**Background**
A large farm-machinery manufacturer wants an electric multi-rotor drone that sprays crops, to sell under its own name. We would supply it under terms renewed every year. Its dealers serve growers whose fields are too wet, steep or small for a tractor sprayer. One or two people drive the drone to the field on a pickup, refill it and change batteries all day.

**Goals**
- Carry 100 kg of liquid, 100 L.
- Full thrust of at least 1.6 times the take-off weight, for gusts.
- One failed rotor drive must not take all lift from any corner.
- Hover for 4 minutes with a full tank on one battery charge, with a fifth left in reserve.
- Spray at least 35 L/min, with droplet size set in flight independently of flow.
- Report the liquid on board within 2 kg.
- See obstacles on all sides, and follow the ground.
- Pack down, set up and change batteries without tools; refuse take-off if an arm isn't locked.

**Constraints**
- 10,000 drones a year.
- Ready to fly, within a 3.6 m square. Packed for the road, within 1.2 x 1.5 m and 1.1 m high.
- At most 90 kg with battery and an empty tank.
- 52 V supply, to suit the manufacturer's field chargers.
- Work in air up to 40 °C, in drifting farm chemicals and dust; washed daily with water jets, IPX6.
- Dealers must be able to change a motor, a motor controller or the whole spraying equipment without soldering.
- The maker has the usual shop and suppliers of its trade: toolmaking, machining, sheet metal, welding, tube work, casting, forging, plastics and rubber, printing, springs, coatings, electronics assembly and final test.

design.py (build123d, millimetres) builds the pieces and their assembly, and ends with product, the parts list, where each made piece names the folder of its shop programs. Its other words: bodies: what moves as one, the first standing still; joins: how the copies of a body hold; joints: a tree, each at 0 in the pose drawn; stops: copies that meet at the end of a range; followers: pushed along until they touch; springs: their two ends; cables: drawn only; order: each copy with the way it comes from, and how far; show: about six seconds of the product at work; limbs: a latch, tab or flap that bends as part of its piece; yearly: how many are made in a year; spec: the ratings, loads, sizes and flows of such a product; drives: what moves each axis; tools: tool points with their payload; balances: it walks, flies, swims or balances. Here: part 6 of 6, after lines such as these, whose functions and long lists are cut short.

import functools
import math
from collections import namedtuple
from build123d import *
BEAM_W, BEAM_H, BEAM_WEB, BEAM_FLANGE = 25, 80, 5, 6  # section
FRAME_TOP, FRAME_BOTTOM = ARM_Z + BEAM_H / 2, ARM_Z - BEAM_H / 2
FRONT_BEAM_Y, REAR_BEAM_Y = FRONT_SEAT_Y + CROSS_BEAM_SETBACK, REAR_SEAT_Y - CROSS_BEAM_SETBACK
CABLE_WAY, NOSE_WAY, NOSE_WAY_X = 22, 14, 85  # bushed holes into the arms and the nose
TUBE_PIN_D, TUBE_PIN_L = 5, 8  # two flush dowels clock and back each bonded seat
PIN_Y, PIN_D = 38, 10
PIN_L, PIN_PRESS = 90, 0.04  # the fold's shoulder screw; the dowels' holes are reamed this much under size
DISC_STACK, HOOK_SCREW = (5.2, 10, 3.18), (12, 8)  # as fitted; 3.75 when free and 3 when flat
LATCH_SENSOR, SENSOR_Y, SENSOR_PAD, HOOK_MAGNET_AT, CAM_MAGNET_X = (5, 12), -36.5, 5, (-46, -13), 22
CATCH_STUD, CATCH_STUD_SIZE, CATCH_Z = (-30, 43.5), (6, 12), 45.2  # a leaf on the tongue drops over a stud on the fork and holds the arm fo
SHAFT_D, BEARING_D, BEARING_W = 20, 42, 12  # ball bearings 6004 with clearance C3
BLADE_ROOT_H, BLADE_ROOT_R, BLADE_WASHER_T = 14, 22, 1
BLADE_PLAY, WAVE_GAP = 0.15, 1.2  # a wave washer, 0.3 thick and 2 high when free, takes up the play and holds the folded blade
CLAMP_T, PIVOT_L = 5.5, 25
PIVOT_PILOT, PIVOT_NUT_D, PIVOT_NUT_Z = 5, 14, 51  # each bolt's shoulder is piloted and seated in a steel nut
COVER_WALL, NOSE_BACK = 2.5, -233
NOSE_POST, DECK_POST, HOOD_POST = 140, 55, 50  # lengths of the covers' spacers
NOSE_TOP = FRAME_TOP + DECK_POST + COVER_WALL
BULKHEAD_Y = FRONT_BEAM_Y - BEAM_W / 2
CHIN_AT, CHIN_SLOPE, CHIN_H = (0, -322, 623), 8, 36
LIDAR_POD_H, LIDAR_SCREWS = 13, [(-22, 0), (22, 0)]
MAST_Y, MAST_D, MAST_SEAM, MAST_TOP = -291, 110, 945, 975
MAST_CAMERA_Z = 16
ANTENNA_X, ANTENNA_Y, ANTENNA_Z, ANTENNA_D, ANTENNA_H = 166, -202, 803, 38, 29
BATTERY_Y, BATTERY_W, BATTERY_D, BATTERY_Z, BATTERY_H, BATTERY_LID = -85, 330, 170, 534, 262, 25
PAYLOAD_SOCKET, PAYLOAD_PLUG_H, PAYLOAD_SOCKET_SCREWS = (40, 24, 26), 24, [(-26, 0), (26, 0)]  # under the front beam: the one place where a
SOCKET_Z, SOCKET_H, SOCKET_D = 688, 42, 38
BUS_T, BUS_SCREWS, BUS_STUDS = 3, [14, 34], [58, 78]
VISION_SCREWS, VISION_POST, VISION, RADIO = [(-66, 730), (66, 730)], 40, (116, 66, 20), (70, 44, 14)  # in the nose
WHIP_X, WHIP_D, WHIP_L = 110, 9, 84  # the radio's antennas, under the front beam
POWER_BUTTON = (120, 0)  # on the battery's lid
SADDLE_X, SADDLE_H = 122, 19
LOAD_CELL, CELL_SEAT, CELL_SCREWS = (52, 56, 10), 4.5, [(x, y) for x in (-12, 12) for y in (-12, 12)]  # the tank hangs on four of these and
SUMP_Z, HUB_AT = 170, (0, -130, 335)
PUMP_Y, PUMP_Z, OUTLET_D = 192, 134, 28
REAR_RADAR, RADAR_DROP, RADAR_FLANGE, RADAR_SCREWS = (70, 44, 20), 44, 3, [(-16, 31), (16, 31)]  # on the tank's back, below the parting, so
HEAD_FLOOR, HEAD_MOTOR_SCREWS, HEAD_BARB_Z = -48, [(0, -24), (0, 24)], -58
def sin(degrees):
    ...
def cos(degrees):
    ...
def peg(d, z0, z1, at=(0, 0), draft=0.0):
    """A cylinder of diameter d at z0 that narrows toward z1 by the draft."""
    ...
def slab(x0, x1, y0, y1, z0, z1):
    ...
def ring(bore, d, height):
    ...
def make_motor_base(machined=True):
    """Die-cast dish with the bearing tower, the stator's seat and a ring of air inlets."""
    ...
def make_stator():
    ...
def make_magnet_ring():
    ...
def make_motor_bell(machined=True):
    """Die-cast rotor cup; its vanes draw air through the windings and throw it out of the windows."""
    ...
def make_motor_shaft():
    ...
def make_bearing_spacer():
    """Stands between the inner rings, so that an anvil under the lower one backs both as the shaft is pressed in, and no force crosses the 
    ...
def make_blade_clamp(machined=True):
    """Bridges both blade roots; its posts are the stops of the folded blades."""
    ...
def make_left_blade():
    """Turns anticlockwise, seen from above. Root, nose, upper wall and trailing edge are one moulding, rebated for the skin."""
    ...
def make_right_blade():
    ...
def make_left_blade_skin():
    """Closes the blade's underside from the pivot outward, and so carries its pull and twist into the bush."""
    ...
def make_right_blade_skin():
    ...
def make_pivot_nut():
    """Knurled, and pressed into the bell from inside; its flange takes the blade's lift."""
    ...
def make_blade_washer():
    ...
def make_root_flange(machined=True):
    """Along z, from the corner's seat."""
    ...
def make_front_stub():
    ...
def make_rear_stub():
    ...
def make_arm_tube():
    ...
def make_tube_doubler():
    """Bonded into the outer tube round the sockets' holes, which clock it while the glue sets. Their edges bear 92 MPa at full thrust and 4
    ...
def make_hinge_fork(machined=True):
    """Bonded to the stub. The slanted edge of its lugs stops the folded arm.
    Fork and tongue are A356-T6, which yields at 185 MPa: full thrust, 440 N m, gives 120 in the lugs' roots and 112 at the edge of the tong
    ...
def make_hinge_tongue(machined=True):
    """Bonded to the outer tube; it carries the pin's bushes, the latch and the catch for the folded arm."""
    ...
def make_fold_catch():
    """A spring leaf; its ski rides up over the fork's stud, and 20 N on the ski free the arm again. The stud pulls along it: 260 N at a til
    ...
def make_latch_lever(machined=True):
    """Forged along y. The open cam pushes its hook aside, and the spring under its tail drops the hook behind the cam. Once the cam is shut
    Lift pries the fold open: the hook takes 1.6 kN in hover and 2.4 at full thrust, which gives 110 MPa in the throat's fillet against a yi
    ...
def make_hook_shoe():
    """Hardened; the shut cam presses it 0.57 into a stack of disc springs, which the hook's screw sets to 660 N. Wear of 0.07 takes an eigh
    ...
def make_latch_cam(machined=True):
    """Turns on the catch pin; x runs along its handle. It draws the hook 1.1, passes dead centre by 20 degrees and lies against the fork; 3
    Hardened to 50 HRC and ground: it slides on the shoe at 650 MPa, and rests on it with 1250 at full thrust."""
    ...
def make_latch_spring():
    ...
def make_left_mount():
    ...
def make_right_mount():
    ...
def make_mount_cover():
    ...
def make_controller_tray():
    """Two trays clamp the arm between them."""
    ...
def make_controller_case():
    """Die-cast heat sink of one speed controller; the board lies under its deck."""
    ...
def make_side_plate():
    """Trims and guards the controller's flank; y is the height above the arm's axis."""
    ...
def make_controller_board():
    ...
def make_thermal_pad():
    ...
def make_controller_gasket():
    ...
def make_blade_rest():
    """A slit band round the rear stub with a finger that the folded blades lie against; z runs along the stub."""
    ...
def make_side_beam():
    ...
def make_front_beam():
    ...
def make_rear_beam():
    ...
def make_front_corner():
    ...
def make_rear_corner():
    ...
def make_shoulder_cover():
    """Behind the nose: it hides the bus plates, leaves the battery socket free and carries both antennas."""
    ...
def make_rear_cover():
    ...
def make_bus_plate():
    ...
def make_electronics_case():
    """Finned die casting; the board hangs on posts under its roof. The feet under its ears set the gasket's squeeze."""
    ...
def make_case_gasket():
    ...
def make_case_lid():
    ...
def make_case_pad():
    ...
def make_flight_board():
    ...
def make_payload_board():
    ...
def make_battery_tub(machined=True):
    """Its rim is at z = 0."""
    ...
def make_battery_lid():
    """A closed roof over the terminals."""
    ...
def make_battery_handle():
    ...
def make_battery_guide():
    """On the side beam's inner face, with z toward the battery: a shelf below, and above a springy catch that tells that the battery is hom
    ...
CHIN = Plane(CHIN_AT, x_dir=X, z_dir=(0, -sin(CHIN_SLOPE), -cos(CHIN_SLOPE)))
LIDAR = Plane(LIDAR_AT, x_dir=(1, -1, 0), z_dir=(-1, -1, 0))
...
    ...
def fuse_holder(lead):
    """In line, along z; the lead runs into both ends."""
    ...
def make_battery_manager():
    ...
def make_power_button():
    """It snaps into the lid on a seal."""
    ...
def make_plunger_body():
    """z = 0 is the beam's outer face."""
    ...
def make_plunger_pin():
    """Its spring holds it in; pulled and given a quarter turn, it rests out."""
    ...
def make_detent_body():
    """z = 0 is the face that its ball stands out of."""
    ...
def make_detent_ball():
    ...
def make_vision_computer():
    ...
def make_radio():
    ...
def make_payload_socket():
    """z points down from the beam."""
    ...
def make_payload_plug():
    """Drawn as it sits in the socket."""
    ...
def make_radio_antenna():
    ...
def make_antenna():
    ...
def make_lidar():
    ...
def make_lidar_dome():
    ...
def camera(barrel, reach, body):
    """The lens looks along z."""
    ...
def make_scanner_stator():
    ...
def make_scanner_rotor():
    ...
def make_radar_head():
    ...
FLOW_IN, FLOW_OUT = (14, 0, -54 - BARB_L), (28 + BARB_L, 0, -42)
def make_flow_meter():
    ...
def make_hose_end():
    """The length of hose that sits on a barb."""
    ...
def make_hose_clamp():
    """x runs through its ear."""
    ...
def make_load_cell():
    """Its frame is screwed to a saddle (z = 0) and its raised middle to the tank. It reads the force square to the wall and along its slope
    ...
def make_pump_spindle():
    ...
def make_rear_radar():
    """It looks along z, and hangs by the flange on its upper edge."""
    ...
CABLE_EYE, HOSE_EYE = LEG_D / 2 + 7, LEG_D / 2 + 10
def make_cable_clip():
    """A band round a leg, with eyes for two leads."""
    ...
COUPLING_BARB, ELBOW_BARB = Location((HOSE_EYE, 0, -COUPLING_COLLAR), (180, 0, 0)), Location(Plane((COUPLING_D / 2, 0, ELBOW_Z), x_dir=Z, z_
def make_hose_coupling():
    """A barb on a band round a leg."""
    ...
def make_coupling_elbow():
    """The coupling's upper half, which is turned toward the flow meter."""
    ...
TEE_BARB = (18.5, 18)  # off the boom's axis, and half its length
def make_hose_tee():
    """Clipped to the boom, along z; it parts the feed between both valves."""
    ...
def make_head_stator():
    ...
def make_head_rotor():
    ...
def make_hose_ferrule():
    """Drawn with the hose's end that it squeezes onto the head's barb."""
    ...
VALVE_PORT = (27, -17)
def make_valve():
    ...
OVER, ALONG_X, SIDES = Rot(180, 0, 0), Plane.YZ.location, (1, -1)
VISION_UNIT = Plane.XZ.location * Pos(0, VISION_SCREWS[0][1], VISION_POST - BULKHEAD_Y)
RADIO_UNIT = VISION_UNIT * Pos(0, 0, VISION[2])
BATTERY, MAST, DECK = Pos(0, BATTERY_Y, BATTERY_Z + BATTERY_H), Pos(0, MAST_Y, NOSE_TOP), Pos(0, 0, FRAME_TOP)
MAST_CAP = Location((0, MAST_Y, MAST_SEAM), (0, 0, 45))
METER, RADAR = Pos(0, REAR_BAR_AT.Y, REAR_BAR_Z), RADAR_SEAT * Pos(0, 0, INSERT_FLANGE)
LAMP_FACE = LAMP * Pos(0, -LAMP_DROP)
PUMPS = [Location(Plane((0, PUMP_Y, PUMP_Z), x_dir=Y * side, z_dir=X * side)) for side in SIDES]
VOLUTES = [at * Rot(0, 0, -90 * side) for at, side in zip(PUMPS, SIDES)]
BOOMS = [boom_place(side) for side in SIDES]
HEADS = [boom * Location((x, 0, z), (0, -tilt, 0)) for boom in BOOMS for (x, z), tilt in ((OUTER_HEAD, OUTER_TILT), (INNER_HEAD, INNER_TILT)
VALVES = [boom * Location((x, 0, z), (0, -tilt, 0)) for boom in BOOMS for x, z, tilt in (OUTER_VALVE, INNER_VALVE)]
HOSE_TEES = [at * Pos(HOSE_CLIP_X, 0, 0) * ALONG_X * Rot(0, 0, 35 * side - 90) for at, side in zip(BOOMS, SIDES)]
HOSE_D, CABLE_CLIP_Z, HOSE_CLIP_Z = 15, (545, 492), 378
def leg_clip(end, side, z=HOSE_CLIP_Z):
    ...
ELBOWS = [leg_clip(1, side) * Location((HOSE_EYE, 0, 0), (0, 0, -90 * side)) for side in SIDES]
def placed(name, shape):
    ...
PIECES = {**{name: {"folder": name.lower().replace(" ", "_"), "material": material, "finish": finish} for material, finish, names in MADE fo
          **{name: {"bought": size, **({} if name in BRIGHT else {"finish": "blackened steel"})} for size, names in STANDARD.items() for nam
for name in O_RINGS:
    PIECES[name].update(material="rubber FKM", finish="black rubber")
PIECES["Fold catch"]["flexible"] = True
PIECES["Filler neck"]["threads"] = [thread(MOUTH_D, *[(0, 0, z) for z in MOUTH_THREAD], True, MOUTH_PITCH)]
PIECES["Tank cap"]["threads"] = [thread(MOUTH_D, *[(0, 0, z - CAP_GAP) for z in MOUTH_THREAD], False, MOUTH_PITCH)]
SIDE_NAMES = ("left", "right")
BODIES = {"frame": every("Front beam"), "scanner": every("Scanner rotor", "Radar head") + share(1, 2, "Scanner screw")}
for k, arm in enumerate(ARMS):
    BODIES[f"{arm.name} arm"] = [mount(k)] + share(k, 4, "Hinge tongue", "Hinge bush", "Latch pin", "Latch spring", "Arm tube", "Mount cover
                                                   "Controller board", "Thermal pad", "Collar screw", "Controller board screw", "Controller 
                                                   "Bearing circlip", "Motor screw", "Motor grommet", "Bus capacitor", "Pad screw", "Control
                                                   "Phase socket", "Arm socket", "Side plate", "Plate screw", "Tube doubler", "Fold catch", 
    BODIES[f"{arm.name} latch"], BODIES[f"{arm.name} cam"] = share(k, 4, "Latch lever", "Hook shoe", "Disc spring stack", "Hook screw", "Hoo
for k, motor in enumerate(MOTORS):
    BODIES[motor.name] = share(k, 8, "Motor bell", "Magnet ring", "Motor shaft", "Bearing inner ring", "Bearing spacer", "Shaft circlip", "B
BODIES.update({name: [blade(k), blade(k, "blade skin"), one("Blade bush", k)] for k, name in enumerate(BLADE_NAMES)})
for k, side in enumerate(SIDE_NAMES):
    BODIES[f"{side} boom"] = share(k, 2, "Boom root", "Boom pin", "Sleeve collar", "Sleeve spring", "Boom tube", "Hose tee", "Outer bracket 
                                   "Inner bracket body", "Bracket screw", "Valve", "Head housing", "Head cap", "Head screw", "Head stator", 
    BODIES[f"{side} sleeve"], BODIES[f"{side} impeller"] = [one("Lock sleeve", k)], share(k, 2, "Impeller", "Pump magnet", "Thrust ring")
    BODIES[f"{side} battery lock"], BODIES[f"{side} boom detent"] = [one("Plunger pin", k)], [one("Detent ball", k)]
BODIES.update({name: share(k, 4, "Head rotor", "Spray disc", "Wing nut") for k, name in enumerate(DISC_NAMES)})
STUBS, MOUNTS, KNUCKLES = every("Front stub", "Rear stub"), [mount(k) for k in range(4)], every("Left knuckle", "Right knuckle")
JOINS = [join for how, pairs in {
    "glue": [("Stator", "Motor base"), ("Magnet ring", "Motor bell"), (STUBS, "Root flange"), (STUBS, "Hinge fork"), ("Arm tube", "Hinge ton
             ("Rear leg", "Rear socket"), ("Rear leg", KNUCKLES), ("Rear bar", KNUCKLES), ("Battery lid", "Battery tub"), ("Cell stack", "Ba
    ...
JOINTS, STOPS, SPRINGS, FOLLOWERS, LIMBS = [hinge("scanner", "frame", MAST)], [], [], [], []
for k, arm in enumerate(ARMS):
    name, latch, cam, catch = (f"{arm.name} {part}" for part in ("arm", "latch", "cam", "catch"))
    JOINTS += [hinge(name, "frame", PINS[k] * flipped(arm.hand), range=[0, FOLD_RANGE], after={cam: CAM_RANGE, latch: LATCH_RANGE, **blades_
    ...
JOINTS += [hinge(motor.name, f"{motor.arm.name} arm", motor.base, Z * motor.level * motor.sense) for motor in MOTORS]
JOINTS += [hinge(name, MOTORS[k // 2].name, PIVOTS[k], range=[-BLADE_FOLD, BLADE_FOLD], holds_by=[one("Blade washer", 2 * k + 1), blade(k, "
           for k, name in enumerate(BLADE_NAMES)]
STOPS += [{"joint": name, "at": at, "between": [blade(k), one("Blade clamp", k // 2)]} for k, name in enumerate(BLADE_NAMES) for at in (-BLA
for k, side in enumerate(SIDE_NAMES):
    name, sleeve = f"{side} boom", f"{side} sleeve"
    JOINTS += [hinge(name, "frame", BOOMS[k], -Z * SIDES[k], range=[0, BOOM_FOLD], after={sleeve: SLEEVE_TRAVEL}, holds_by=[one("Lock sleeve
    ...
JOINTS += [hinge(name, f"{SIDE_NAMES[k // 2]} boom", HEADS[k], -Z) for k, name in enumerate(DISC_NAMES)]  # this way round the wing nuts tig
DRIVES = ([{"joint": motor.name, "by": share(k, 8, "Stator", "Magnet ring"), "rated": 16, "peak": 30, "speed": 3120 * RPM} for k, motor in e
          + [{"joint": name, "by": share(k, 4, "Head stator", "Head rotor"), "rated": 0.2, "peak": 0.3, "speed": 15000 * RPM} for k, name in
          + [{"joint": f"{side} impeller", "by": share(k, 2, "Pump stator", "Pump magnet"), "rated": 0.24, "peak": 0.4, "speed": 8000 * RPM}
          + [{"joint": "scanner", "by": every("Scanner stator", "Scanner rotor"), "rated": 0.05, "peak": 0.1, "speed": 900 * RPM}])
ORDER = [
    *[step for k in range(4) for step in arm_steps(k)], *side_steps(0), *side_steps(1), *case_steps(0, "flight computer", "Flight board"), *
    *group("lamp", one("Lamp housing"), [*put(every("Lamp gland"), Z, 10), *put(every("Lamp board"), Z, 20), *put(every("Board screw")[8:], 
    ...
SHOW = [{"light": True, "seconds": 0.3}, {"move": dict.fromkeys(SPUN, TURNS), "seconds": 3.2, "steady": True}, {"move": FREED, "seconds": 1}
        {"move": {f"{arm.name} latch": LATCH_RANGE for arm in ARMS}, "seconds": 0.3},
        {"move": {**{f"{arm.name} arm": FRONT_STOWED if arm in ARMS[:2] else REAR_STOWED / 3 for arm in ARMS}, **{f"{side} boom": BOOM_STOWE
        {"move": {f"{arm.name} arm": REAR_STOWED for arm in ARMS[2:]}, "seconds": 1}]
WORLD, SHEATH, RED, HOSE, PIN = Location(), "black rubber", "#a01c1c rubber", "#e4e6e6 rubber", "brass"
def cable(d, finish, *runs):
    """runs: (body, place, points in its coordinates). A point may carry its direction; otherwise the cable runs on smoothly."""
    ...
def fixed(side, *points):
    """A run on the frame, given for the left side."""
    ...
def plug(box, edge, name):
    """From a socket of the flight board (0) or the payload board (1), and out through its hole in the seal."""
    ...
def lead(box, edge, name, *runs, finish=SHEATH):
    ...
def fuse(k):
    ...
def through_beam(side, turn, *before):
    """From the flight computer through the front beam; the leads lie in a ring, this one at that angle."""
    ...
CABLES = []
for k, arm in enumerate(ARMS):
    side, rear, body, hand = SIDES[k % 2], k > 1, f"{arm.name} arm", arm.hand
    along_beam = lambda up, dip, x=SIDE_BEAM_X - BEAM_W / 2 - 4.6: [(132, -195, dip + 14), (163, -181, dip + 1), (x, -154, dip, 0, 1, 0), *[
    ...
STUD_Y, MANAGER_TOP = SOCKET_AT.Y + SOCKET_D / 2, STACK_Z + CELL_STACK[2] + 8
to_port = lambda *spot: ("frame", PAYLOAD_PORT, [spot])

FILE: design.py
for pole, finish, name, side in zip(SIDES, (RED, SHEATH), ("plus", "minus"), SIDE_NAMES):
    (outer_x, outer_y), (inner_x, inner_y) = MANAGER_POSTS
    CABLES += [lead(0, -1, name, *[fuse(0)] * (pole > 0), through_beam(pole, 216, *[(40, BULKHEAD_Y - 30, 634)] * (pole < 0), (78, BULKHEAD_Y - 30, 676)),
                    fixed(pole, (72, STUD_Y - 4, 708), (BUS_STUDS[0] + 3, STUD_Y - 5, SOCKET_Z + 6)), finish=finish),
               cable(LINK_D, finish, fixed(pole, *[(outer_x, BATTERY_Y + y, LINK_Z) for y in (STACK_POSTS[0][1] - 10, outer_y + 10)])),
               cable(LINK_D, finish, fixed(pole, (inner_x, BATTERY_Y + inner_y - 10, LINK_Z), (inner_x, PLUG_FACE.origin.Y, LINK_Z))),
               cable(4, SHEATH, fixed(pole, (60, BATTERY_Y - 66, MANAGER_TOP - 8, 0, 0, 1), (70, BATTERY_Y - 50, MANAGER_TOP + 14), (70, BATTERY_Y - 34, MANAGER_TOP, 0, 0, -1))),  # cell taps and thermistors
               lead(0, 1, f"{side} antenna", through_beam(pole, 72, (48, BULKHEAD_Y - 14, 772), (80, BULKHEAD_Y - 20, 752), (86, BULKHEAD_Y - 20, 722)),
                    fixed(pole, (104, -202, 724), (142, -196, 752), (ANTENNA_X - 11, ANTENNA_Y, 790, 0, 0, 1), (ANTENNA_X - 11, ANTENNA_Y, ANTENNA_Z))),
               cable(3, SHEATH, ("frame", RADIO_UNIT, [(pole * 25, -RADIO[1] / 2, 7, 0, -1, 0)]), fixed(pole, (42, -309, 690), (92, -284, 668), (WHIP_X, FRONT_BEAM_Y - WHIP_D / 2 - 1.5, FRAME_BOTTOM - 8, 0, 1, 0))),
               cable(7.5, finish, to_port(pole * PAYLOAD_SOCKET[0] / 2, 0, 16, pole, 0, 0), *[fuse(1)] * (pole > 0),
                     fixed(pole, (74, FRONT_BEAM_Y, FRAME_BOTTOM - 16, 1, 0, 0), (96, -216, 659), (BUS_STUDS[1] + 6, STUD_Y - 5, SOCKET_Z - 12, -1, 0.5, 0.6))),
               lead(1, -1, name, fixed(1, (70, -111 - 7 * pole, 300), (84, -160 - 4 * pole, 272), (140, -215, 296 - 5 * pole), (198, -246, 335 - 5 * pole), (225 + 4.5 * pole, -246 + 3 * pole, 395), (222 + 4 * pole, -259 + 3 * pole, 450)),
                    *[("frame", leg_clip(-1, 1, z), [(CABLE_EYE, -4.5 * pole, up, 0, 0, 1) for up in (-6, 6)]) for z in CABLE_CLIP_Z[::-1]], fixed(1, (172 - 2 * pole, -232 + 6 * pole, 584), (110, -240, 598 - 4.5 * pole), (64, -233, 614 - 4.5 * pole)),
                    to_port(PAYLOAD_SOCKET[0] / 2, 0, PAYLOAD_SOCKET[2] + PAYLOAD_PLUG_H / 2 + 4.5 * pole, -1, 0, 0))]
to_radar = [("frame", METER, [(-60, 0, -26), (-50, 32, -14)]), fixed(-1, (38, 356, 346), (30, 430, 364), (22, 525, 364)), ("frame", RADAR, [(20, -REAR_RADAR[1] / 2 + 1, 7, 0, 1, 0)])]
to_vision = lambda x, edge: ("frame", VISION_UNIT, [(x, edge * VISION[1] / 2, VISION[2] / 2, 0, -edge, 0)])
CABLES += [
    cable(LINK_D, RED, fixed(1, *[(side * (STACK_X + STACK_POSTS[0][0] - 10), BATTERY_Y + STACK_POSTS[0][1], LINK_Z) for side in SIDES])),
    cable(4, SHEATH, fixed(1, (POWER_BUTTON[0], BATTERY_Y, BATTERY_Z + BATTERY_H + BATTERY_LID - 20, 0, 0, -1), (112, BATTERY_Y + 24, MANAGER_TOP, 0, 0, -1))),
    cable(4, SHEATH, fixed(1, (0, BATTERY_Y - 2, MANAGER_TOP + 8, 0, 0, 1), (0, BATTERY_Y - 28, LINK_Z + 15, 0, -1, 0), (0, PLUG_FACE.origin.Y, LINK_Z + 15, 0, -1, 0))),
    lead(0, 1, "battery", through_beam(1, 144, (44, BULKHEAD_Y - 20, 778), (76, BULKHEAD_Y - 26, 754), (81, BULKHEAD_Y - 24, 722)), fixed(1, (68, STUD_Y + 2, 716), (46, STUD_Y + 3, 720, -1, 0, 0))),
    lead(0, 1, "vision", fixed(1, (-17, -273, 777, 0, -1, 0)), to_vision(-17, 1)),
    lead(0, 1, "radio", fixed(1, (12, -282, 784, 0, -1, 0)), ("frame", RADIO_UNIT, [(16, RADIO[1] / 2, 7, 0, -1, 0)])),
    lead(0, 1, "scanner", fixed(1, (-3, -272, 778), (0, MAST_Y, NOSE_TOP - 4, 0, 0, 1), (0, MAST_Y, NOSE_TOP + 3))),
    cable(2, SHEATH, ("frame", VISION_UNIT, [(-30, VISION[1] / 2, VISION[2] / 2, 0, 1, 0)]), fixed(1, (-28, -303, 772, 0, -1, 0)), ("frame", RADIO_UNIT, [(-26, RADIO[1] / 2, 7, 0, -1, 0)])),
    cable(5, SHEATH, ("frame", LIDAR.location, [(0, 0, LIDAR_POD_H, 0, 0, -1), (0, 0, -6, 0, 0, -1)]), ("frame", VISION_UNIT, [(-VISION[0] / 2, -18, VISION[2] / 2, 1, 0, 0)])),
    *[cable(2, SHEATH, ("frame", MAST_CAP, [(r * cos(90 * n), r * sin(90 * n), MAST_CAMERA_Z) for r in (40, 26)]), ("frame", MAST, [(x, 44 + y, z, 0, 0, -1) for z in (RADOME_H + 3, -4)]),
            fixed(1, (16 + 4 * n, -268, 784)), to_vision(24 + 6 * n, 1)) for n, (x, y) in enumerate(((1.2, 1.2), (-1.2, 1.2), (-1.2, -1.2), (1.2, -1.2)))],
    cable(3, SHEATH, ("frame", CHIN.location, [(-2, 25.4, 14, 0, -1, 0), (-2, 0, -6, 0, 0, -1)]), to_vision(-2, -1)),
    lead(0, -1, "altimeter", fixed(1, (9, -276, 634), (4, -304, 643)), ("frame", CHIN.location, [(2, 0, -4, 0, 0, 1), (2, 0, CHIN_H - 12.4)])),
    lead(0, -1, "payload", fixed(1, (-22, -251, 633), (-37, -241, 636)), to_port(-PAYLOAD_SOCKET[0] / 2, 4, 23, 1, 0, 0)),
    lead(1, 1, "flight", fixed(1, (-62, -140, 306), (-40, -180, 302), (3, -211, 327), (5, -218, 347), (4, -221, 375), (0, -226, 450), (0, -212, 497), (0, -200, 535)), to_port(0, 0, PAYLOAD_SOCKET[2] + PAYLOAD_PLUG_H, 0, 0, -1)),
    lead(1, 1, "lamp", fixed(1, (-62, -130, 308), (-35, -172, 292), (20, -194, 302), (46, -214, 330), (47, -224, 366), (31, -226, 384), (15, -220, 358)), ("frame", LAMP_FACE, [(*LAMP_LEAD, z, 0, 0, 1) for z in (-LAMP_DEPTH - 4, LAMP_BOARD_Z)])),
]

for k, side in enumerate(SIDES):
    boom, heads, valves = f"{SIDE_NAMES[k]} boom", HEADS[2 * k:2 * k + 2], VALVES[2 * k:2 * k + 2]
    belly = lambda n: [(68, -122 - 3 * n, 306 - 5 * n), (48, -60, 288 - 6 * n), (72, -5, 268 - 6 * n), (122 - 3 * n, 45, 267 - 7 * n), (150 - 3 * n, 110, 268 - 7 * n), (150 - 3 * n, 170, 268 - 7 * n)]
    to_head = lambda n, x=0, y=-1.1: (boom, heads[n], [(x, y, HEAD_SPIGOT[1] + 1, 0, 0, -1), (x, y, HEAD_FLOOR + 34)])
    to_cell = lambda n, flank: ("frame", TANK_CLAMPS[n + (side > 0)], [(flank * side * LOAD_CELL[0] / 2, 0, SADDLE_H + LOAD_CELL[2] / 2, -flank * side, 0, 0)])
    CABLES += [
        lead(1, -side, "pump", fixed(side, *belly(2), (154, 190, 215)), ("frame", PUMPS[k], [(0, GLAND_ELBOW[0], COVER_TOP + GLAND_ELBOW[1], 0, -1, 0)])),
        cable(4.5, SHEATH, ("frame", PUMPS[k], [(0, 0, COVER_TOP - COVER_WALL - 4, 0, 0, -1), (0, 20, PUMP_STATOR_Z + PUMP_STATOR[2], 0, 0, -1)])),
        lead(1, -side, "level", fixed(side, (60, -118, 304), (30, -40, 280), (18, 30, 258), (15, 48, 232)), ("frame", SUMP_FACE.location, [(side * 15, 0, 6)])),
        lead(1, -side, "rear cell", fixed(side, *[(x + 2, y, z - 1) for x, y, z in belly(-1)], (148, 228, 276), (126, 258, 314)), to_cell(2, 1)),
        lead(1, -side, "front cell", fixed(side, (66, -122, 312), (58, -160, 296), (42, -196, 312), (44, -226, 358), (64, -244, 392)), to_cell(0, -1)),
        lead(1, -side, "sensor", fixed(side, *belly(0), (140, 225, 268), (80, 243, 262)), *([("frame", METER, [(28, -14, -30)])] if side > 0 else to_radar)),
        cable(FEED_HOSE_D, SHEATH, ("frame", VOLUTES[k] * OUTLET_BARB, [(0, 0, BARB_L, 0, 0, 1)]), fixed(side, (40, 286, 174)), ("frame", METER, [(side * FLOW_IN[0], *FLOW_IN[1:], 0, 0, 1)])),
        cable(FEED_HOSE_D, SHEATH, ("frame", METER, [(side * FLOW_OUT[0], *FLOW_OUT[1:], side, 0, 0)]), fixed(side, (125, 272, 272), (180, 246, 305), (212, 220, 348)),
              ("frame", ELBOWS[k] * ELBOW_BARB, [(0, 0, BARB_L, 0, 0, -1)])),
        cable(HOSE_D, HOSE, ("frame", leg_clip(1, side) * COUPLING_BARB, [(0, 0, BARB_L, 0, 0, 1)]), fixed(side, (318, 232, 282)), (boom, BOOMS[k], [(50, -side * 36, -48), (108, -side * 4, -36)]), (boom, HOSE_TEES[k], [(TEE_BARB[0], 0, -TEE_BARB[1], 0, 0, 1)])),
        cable(13, HOSE, (boom, HOSE_TEES[k], [(TEE_BARB[0] + 14, 0, 14, 1, 0, 1)]), (boom, valves[1], [(-VALVE_PORT[0], 0, VALVE_PORT[1], 1, 0, 0)])),
        cable(11, HOSE, (boom, HOSE_TEES[k], [(TEE_BARB[0], 0, TEE_BARB[1], 0, 0, 1)]), (boom, BOOMS[k], [(248, side * 25, -8, 1, 0, 0), (425, side * 27, -22), (478, side * 13, -41)]), (boom, valves[0], [(-VALVE_PORT[0], 0, VALVE_PORT[1], 1, 0, 0)])),
        *[cable(13, HOSE, (boom, valves[n], [(VALVE_PORT[0], 0, VALVE_PORT[1], 1, 0, 0)]), (boom, heads[n], [(HEAD_BARB_END, 0, HEAD_BARB_Z, 1, 0, 0)])) for n in (0, 1)]]
    feed = lambda n: (plug(1, -side, ("outer", "inner")[n]), fixed(side, *belly(1 + 2 * n), (180, 225 - 4 * n, 284 - 5 * n), (228, 259 - 5 * n, 292), (286, 257 - 5 * n, 274 + 3 * n), (344, 274 - 5 * n, 284)),
                      (boom, BOOMS[k], [(60, -side * (10 + 4 * n), -28 + 2 * n), (112, -side * 19, -18 - 5 * n), (150, -side * 14, -14 - 5 * n)]))
    CABLES += [cable(4.5, SHEATH, *feed(1), (boom, BOOMS[k], [(212, -side * 12, -17), (248, 0, -21, 1, 0, 0), (262, 0, -21, 1, 0, 0), (285, 0, -37), (312, 0, -62)]), to_head(1)),
               cable(4.5, SHEATH, *feed(0), (boom, BOOMS[k], [(196, -side * 15, -6), (222, -side * 7, 14), (244, side * 13, 14), (268, side * 22, 5), (330, side * 21, 2), (425, 0, -32), (474, 0, -35), (490, 0, -29, 1, 0, 1), (504, 0, -15, 1, 0, 1),
                                                                 (520, 0, 6), (560, 0, 18), (625, 0, 8)]), to_head(0)),
               *[cable(1.5, finish, (boom, valves[n], [(pole, 0, 12, 0, 0, 1)]), (boom, BOOMS[k], [(x, 4.2 + 0.8 * pole, z) for x, z in bends]), to_head(n, 0.8 * pole, 2.2))
                 for n, bends in enumerate(([(566, 10), (625, 8)], [(312, -63)])) for pole, finish in zip(SIDES, (RED, SHEATH))]]


if __name__ == "__main__":
    assembly = Compound(children=[
        *placed("Motor base", make_motor_base()),  # Motor base
        *placed("Stator", make_stator()),  # Stator
        *placed("Magnet ring", make_magnet_ring()),  # Magnet ring
        *placed("Motor bell", make_motor_bell()),  # Motor bell
        *placed("Motor shaft", make_motor_shaft()),  # Motor shaft
        *placed("Bearing outer ring", ring(27.6, BEARING_D, BEARING_W)),  # Bearing outer ring
        *placed("Bearing inner ring", ring(SHAFT_D, 27, BEARING_W)),  # Bearing inner ring
        *placed("Bearing spacer", make_bearing_spacer()),  # Bearing spacer
        *placed("Bearing circlip", circlip(37, 44.4, 1.75)),  # Bearing circlip
        *placed("Shaft circlip", circlip(19, 23.6, 1.2)),  # Shaft circlip
        *placed("Motor screw", cap_screw(5, 12)),  # Motor screw
        *placed("Blade clamp", make_blade_clamp()),  # Blade clamp
        *placed("Clamp screw", button_screw(5, 35)),  # Clamp screw
        *placed("Left blade", make_left_blade()),  # Left blade
        *placed("Right blade", make_right_blade()),  # Right blade
        *placed("Left blade skin", make_left_blade_skin()),  # Left blade skin
        *placed("Right blade skin", make_right_blade_skin()),  # Right blade skin
        *placed("Pivot nut", make_pivot_nut()),  # Pivot nut
        *placed("Blade bush", ring(PIN_D + 0.04, 12.08, BLADE_ROOT_H - 1)),  # Blade bush
        *placed("Blade bolt", shoulder_screw(PIVOT_L + PIVOT_PILOT)),  # Blade bolt
        *placed("Blade washer", make_blade_washer()),  # Blade washer
        *placed("Wave washer", ring(10.5, 20, WAVE_GAP)),  # Wave washer
        *placed("Motor grommet", make_lead_grommet()),  # Motor grommet
        *placed("Root flange", make_root_flange()),  # Root flange
        *placed("Root screw", cap_screw(6, 20)),  # Root screw
        *placed("Front stub", make_front_stub()),  # Front stub
        *placed("Rear stub", make_rear_stub()),  # Rear stub
        *placed("Hinge fork", make_hinge_fork()),  # Hinge fork
        *placed("Hinge tongue", make_hinge_tongue()),  # Hinge tongue
        *placed("Hinge bush", make_hinge_bush()),  # Hinge bush
        *placed("Hinge pin", shoulder_screw(PIN_L)),  # Hinge pin
        *placed("Hinge nut", lock_nut(8, 13, 6.8, 9.2)),  # Hinge nut
        *placed("Latch lever", make_latch_lever()),  # Latch lever
        *placed("Latch pin", dowel(6, 55)),  # Latch pin
        *placed("Catch pin", dowel(8, 55)),  # Catch pin
        *placed("Latch spring", make_latch_spring()),  # Latch spring
        *placed("Latch cam", make_latch_cam()),  # Latch cam
        *placed("Hook screw", set_screw(*HOOK_SCREW)),  # Hook screw
        *placed("Hook magnet", dowel(3, 3)),  # Hook magnet
        *placed("Cam magnet", dowel(3, 3)),  # Cam magnet
        *placed("Hook shoe", make_hook_shoe()),  # Hook shoe
        *placed("Disc spring stack", ring(*DISC_STACK)),  # Disc spring stack
        *placed("Fold catch", make_fold_catch()),  # Fold catch
        *placed("Catch screw", button_screw(4, 8)),  # Catch screw
        *placed("Catch stud", dowel(*CATCH_STUD_SIZE)),  # Catch stud
        *placed("Latch sensor", unit([peg(LATCH_SENSOR[0] - 0.06, 0, -LATCH_SENSOR[1])])),  # Latch sensor
        *placed("Tube dowel", dowel(TUBE_PIN_D, TUBE_PIN_L)),  # Tube dowel
        *placed("Arm tube", make_arm_tube()),  # Arm tube
        *placed("Tube doubler", make_tube_doubler()),  # Tube doubler
        *placed("Bus capacitor", make_bus_capacitor()),  # Bus capacitor
        *placed("Left mount", make_left_mount()),  # Left mount
        *placed("Right mount", make_right_mount()),  # Right mount
        *placed("Mount cover", make_mount_cover()),  # Mount cover
        *placed("Mount cover screw", tapping_screw(3.5, 13)),  # Mount cover screw
        *placed("Pad screw", button_screw(4, 6)),  # Pad screw
        *placed("Controller tray", make_controller_tray()),  # Controller tray
        *placed("Controller case", make_controller_case()),  # Controller case
        *placed("Controller board", make_controller_board()),  # Controller board
        *placed("Thermal pad", make_thermal_pad()),  # Thermal pad
        *placed("Collar screw", tapping_screw(3.5, 16)),  # Collar screw
        *placed("Controller board screw", tapping_screw(2.9, 9.5)),  # Controller board screw
        *placed("Controller screw", tapping_screw(2.9, 9.5)),  # Controller screw
        *placed("Controller gasket", make_controller_gasket()),  # Controller gasket
        *placed("Side plate", make_side_plate()),  # Side plate
        *placed("Plate screw", tapping_screw(2.9, 6.5)),  # Plate screw
        *placed("Arm socket", make_arm_socket()),  # Arm socket
        *placed("Phase plug", make_phase_plug()),  # Phase plug
        *placed("Phase socket", make_phase_socket()),  # Phase socket
        *placed("Lead grommet", make_lead_grommet()),  # Lead grommet
        *placed("Blade rest", make_blade_rest()),  # Blade rest
        *placed("Rest screw", tapping_screw(3.5, 16)),  # Rest screw
        *placed("Side beam", make_side_beam()),  # Side beam
        *placed("Front beam", make_front_beam()),  # Front beam
        *placed("Rear beam", make_rear_beam()),  # Rear beam
        *placed("Front corner", make_front_corner()),  # Front corner
        *placed("Rear corner", make_rear_corner()),  # Rear corner
        *placed("Corner bush", ring(19.6, CABLE_WAY + 0.06, 13)),  # Corner bush
        *placed("Beam bush", ring(12.8, NOSE_WAY + 0.06, BEAM_W)),  # Beam bush
        *placed("Frame screw", cap_screw(6, 40)),  # Frame screw
        *placed("Battery guide", make_battery_guide()),  # Battery guide
        *placed("Guide screw", cap_screw(5, 10)),  # Guide screw
        *placed("Plunger body", make_plunger_body()),  # Plunger body
        *placed("Plunger pin", make_plunger_pin()),  # Plunger pin
        *placed("Battery socket", make_battery_socket()),  # Battery socket
        *placed("Socket screw", cap_screw(5, 12)),  # Socket screw
        *placed("Bus plate", make_bus_plate()),  # Bus plate
        *placed("Bus screw", cap_screw(5, 12)),  # Bus screw
        *placed("Terminal screw", cap_screw(6, 16)),  # Terminal screw
        *placed("Terminal nut", lock_nut(6, 10, 5.2, 7)),  # Terminal nut
        *placed("Computer fuse", fuse_holder(3.5)),  # Computer fuse
        *placed("Payload fuse", fuse_holder(7.5)),  # Payload fuse
        *placed("Payload socket", make_payload_socket()),  # Payload socket
        *placed("Payload plug", make_payload_plug()),  # Payload plug
        *placed("Battery tub", make_battery_tub()),  # Battery tub
        *placed("Battery lid", make_battery_lid()),  # Battery lid
        *placed("Battery handle", make_battery_handle()),  # Battery handle
        *placed("Handle screw", tapping_screw(4.2, 16)),  # Handle screw
        *placed("Cell stack", make_cell_stack()),  # Cell stack
        *placed("Battery manager", make_battery_manager()),  # Battery manager
        *placed("Terminal boot", make_terminal_boot()),  # Terminal boot
        *placed("Power button", make_power_button()),  # Power button
        *placed("Battery plug", make_battery_plug()),  # Battery plug
        *placed("Plug screw", cap_screw(5, 12)),  # Plug screw
        *placed("Case lid", make_case_lid()),  # Case lid
        *placed("Electronics case", make_electronics_case()),  # Electronics case
        *placed("Case screw", cap_screw(4, 20)),  # Case screw
        *placed("Case vent", make_case_vent()),  # Case vent
        *placed("Case gasket", make_case_gasket()),  # Case gasket
        *placed("Lower lead seal", lead_seal(*LEAD_SEALS["Lower lead seal"])),  # Lower lead seal
        *placed("Upper lead seal", lead_seal(*LEAD_SEALS["Upper lead seal"])),  # Upper lead seal
        *placed("Left lead seal", lead_seal(*LEAD_SEALS["Left lead seal"])),  # Left lead seal
        *placed("Right lead seal", lead_seal(*LEAD_SEALS["Right lead seal"])),  # Right lead seal
        *placed("Vision spacer", spacer(VISION_POST)),  # Vision spacer
        *placed("Vision computer", make_vision_computer()),  # Vision computer
        *placed("Radio", make_radio()),  # Radio
        *placed("Unit screw", cap_screw(4, 10)),  # Unit screw
        *placed("Radio antenna", make_radio_antenna()),  # Radio antenna
        *placed("Case pad", make_case_pad()),  # Case pad
        *placed("Flight board", make_flight_board()),  # Flight board
        *placed("Payload board", make_payload_board()),  # Payload board
        *placed("Board screw", tapping_screw(2.9, 9.5)),  # Board screw
        *placed("Nose shell", make_nose_shell()),  # Nose shell
        *placed("Nose spacer", spacer(NOSE_POST)),  # Nose spacer
        *placed("Deck spacer", spacer(DECK_POST)),  # Deck spacer
        *placed("Hood spacer", spacer(HOOD_POST)),  # Hood spacer
        *placed("Shoulder cover", make_shoulder_cover()),  # Shoulder cover
        *placed("Rear cover", make_rear_cover()),  # Rear cover
        *placed("Cover screw", button_screw(4, 10)),  # Cover screw
        *placed("Antenna", make_antenna()),  # Antenna
        *placed("Chin", make_chin()),  # Chin
        *placed("Chin screw", tapping_screw(3.5, 13)),  # Chin screw
        *placed("Pilot camera", camera(14, 13, 22)),  # Pilot camera
        *placed("Downward radar", unit([slab(-20, 20, -17, 17, 0, 10)])),  # Downward radar
        *placed("Lidar pod", make_lidar_pod()),  # Lidar pod
        *placed("Lidar", make_lidar()),  # Lidar
        *placed("Lidar dome", make_lidar_dome()),  # Lidar dome
        *placed("Lidar screw", cap_screw(3, 20)),  # Lidar screw
        *placed("Radome", make_radome()),  # Radome
        *placed("Mast screw", tapping_screw(3.5, 13)),  # Mast screw
        *placed("Mast cap", make_mast_cap()),  # Mast cap
        *placed("Mast camera", camera(10, 7, 12)),  # Mast camera
        *placed("Scanner stator", make_scanner_stator()),  # Scanner stator
        *placed("Scanner rotor", make_scanner_rotor()),  # Scanner rotor
        *placed("Radar head", make_radar_head()),  # Radar head
        *placed("Scanner screw", cap_screw(3, 8)),  # Scanner screw
        *placed("Front leg", make_front_leg()),  # Front leg
        *placed("Rear leg", make_rear_leg()),  # Rear leg
        *placed("Skid", make_skid()),  # Skid
        *placed("Foot cap", make_foot_cap()),  # Foot cap
        *placed("Foot body", make_foot_body()),  # Foot body
        *placed("Foot screw", tapping_screw(4.2, 19)),  # Foot screw
        *placed("Tee cap", make_tee_cap()),  # Tee cap
        *placed("Tee body", make_tee_body()),  # Tee body
        *placed("Tee screw", cap_screw(5, 16)),  # Tee screw
        *placed("Front bar", make_front_bar()),  # Front bar
        *placed("Rear bar", make_rear_bar()),  # Rear bar
        *placed("Front socket", make_front_socket()),  # Front socket
        *placed("Rear socket", make_rear_socket()),  # Rear socket
        *placed("Left rail", make_left_rail()),  # Left rail
        *placed("Right rail", make_right_rail()),  # Right rail
        *placed("Leg screw", countersunk_screw(6, 16)),  # Leg screw
        *placed("Rail screw", cap_screw(6, 90)),  # Rail screw
        *placed("Cable clip", make_cable_clip()),  # Cable clip
        *placed("Hose coupling", make_hose_coupling()),  # Hose coupling
        *placed("Coupling elbow", make_coupling_elbow()),  # Coupling elbow
        *placed("Lamp housing", make_lamp_housing()),  # Lamp housing
        *placed("Lamp strap", make_lamp_strap()),  # Lamp strap
        *placed("Lamp screw", tapping_screw(3.5, 16)),  # Lamp screw
        *placed("Lamp board", make_lamp_board()),  # Lamp board
        *placed("Lamp lens", make_lamp_lens()),  # Lamp lens
        *placed("Lamp gland", make_lamp_gland()),  # Lamp gland
        *placed("Tank", make_tank()),  # Tank
        *placed("Tank insert", make_tank_insert()),  # Tank insert

        *placed("Tank boss", make_tank_boss()),  # Tank boss
        *placed("Cell boss", make_cell_boss()),  # Cell boss
        *placed("Filler neck", make_filler_neck()),  # Filler neck
        *placed("Tank cap", make_tank_cap()),  # Tank cap
        *placed("Fill screen", make_fill_screen()),  # Fill screen
        *placed("Cap seal", o_ring(139, 3)),  # Cap seal
        *placed("Breather", make_breather()),  # Breather
        *placed("Tank cradle", make_tank_cradle()),  # Tank cradle
        *placed("Level sensor", make_level_sensor()),  # Level sensor
        *placed("Saddle", make_saddle()),  # Saddle
        *placed("Tank screw", cap_screw(4, 45)),  # Tank screw
        *placed("Cell screw", cap_screw(4, 16)),  # Cell screw
        *placed("Load cell", make_load_cell()),  # Load cell
        *placed("Flow meter", make_flow_meter()),  # Flow meter
        *placed("Hose clamp", make_hose_clamp()),  # Hose clamp
        *placed("Rear radar", make_rear_radar()),  # Rear radar
        *placed("Radar screw", cap_screw(4, 12)),  # Radar screw
        *placed("Outlet tee", make_outlet_tee()),  # Outlet tee
        *placed("Pump volute", make_pump_volute()),  # Pump volute
        *placed("Pump can", make_pump_can()),  # Pump can
        *placed("Impeller", make_impeller()),  # Impeller
        *placed("Pump cover", make_pump_cover()),  # Pump cover
        *placed("Left guard", make_left_guard()),  # Left guard
        *placed("Right guard", make_right_guard()),  # Right guard
        *placed("Pump stator", ring(*PUMP_STATOR)),  # Pump stator
        *placed("Pump magnet", ring(*PUMP_MAGNET)),  # Pump magnet
        *placed("Pump spindle", make_pump_spindle()),  # Pump spindle
        *placed("Thrust ring", ring(SPINDLE_D + 0.1, THRUST_D, THRUST_T)),  # Thrust ring
        *placed("Inlet seal", o_ring(22, 2.5)),  # Inlet seal
        *placed("Can seal", o_ring(48, 2.5)),  # Can seal
        *placed("Cover seal", o_ring(*COVER_SEAL)),  # Cover seal
        *placed("Guard seal", o_ring(*GUARD_SEAL)),  # Guard seal
        *placed("Pump gland", make_pump_gland()),  # Pump gland
        *placed("Pump screw", tapping_screw(3.5, 25)),  # Pump screw
        *placed("Guard screw", cap_screw(4, 16)),  # Guard screw
        *placed("Left knuckle", make_left_knuckle()),  # Left knuckle
        *placed("Right knuckle", make_right_knuckle()),  # Right knuckle
        *placed("Knuckle pin", dowel(*KNUCKLE_PIN)),  # Knuckle pin
        *placed("Boom root", make_boom_root()),  # Boom root
        *placed("Boom pin", dowel(8, 40)),  # Boom pin
        *placed("Detent body", make_detent_body()),  # Detent body
        *placed("Detent ball", make_detent_ball()),  # Detent ball
        *placed("Lock sleeve", make_lock_sleeve()),  # Lock sleeve
        *placed("Sleeve collar", make_sleeve_collar()),  # Sleeve collar
        *placed("Sleeve spring", make_sleeve_spring()),  # Sleeve spring
        *placed("Boom tube", make_boom_tube()),  # Boom tube
        *placed("Hose tee", make_hose_tee()),  # Hose tee
        *placed("Outer bracket cap", make_outer_bracket_cap()),  # Outer bracket cap
        *placed("Outer bracket body", make_outer_bracket_body()),  # Outer bracket body
        *placed("Inner bracket cap", make_inner_bracket_cap()),  # Inner bracket cap
        *placed("Inner bracket body", make_inner_bracket_body()),  # Inner bracket body
        *placed("Bracket screw", tapping_screw(3.5, 16)),  # Bracket screw
        *placed("Valve", make_valve()),  # Valve
        *placed("Head housing", make_head_housing()),  # Head housing
        *placed("Head cap", make_head_cap()),  # Head cap
        *placed("Head screw", tapping_screw(3.5, 13)),  # Head screw
        *placed("Head stator", make_head_stator()),  # Head stator
        *placed("Head rotor", make_head_rotor()),  # Head rotor
        *placed("Head motor screw", cap_screw(3, 8)),  # Head motor screw
        *placed("Hose ferrule", make_hose_ferrule()),  # Hose ferrule
        *placed("Hose end", make_hose_end()),  # Hose end
        *placed("Shaft seal", ring(*SEAL)),  # Shaft seal
        *placed("Spray disc", make_spray_disc()),  # Spray disc
        *placed("Wing nut", make_wing_nut()),  # Wing nut
    ])

product = {
    "name": "Agricultural spraying drone, four coaxial rotor pairs, 100 kg payload",
    "yearly": 10000,
    "pieces": PIECES, "bodies": BODIES, "joins": JOINS, "joints": JOINTS, "stops": STOPS, "springs": SPRINGS, "followers": FOLLOWERS, "limbs": LIMBS,
    "drives": DRIVES, "cables": CABLES, "order": ORDER, "show": SHOW,
    "tools": [{"on": "Tank-1", "at": [0, 160, 495], "payload_kg": 100}],
    "balances": True,
    "spec": {"grams": 77000, "size": [None, None, MAST_TOP], "volts": 52, "loads": [{"on": "Tank-1", "newtons": 980}, *[{"on": copy, "newtons": 804, "way": [0, 0, 1]} for copy in MOUNTS]],
             "flows": [{"of": "water", "in": [0, PUMP_Y, SUMP_Z + 20], "out": [side * VOLUTE_OUTLET_Z, PUMP_Y + OUTLET_STOP + BARB_L - 3, PUMP_Z], "bore": 6} for side in SIDES]},
}
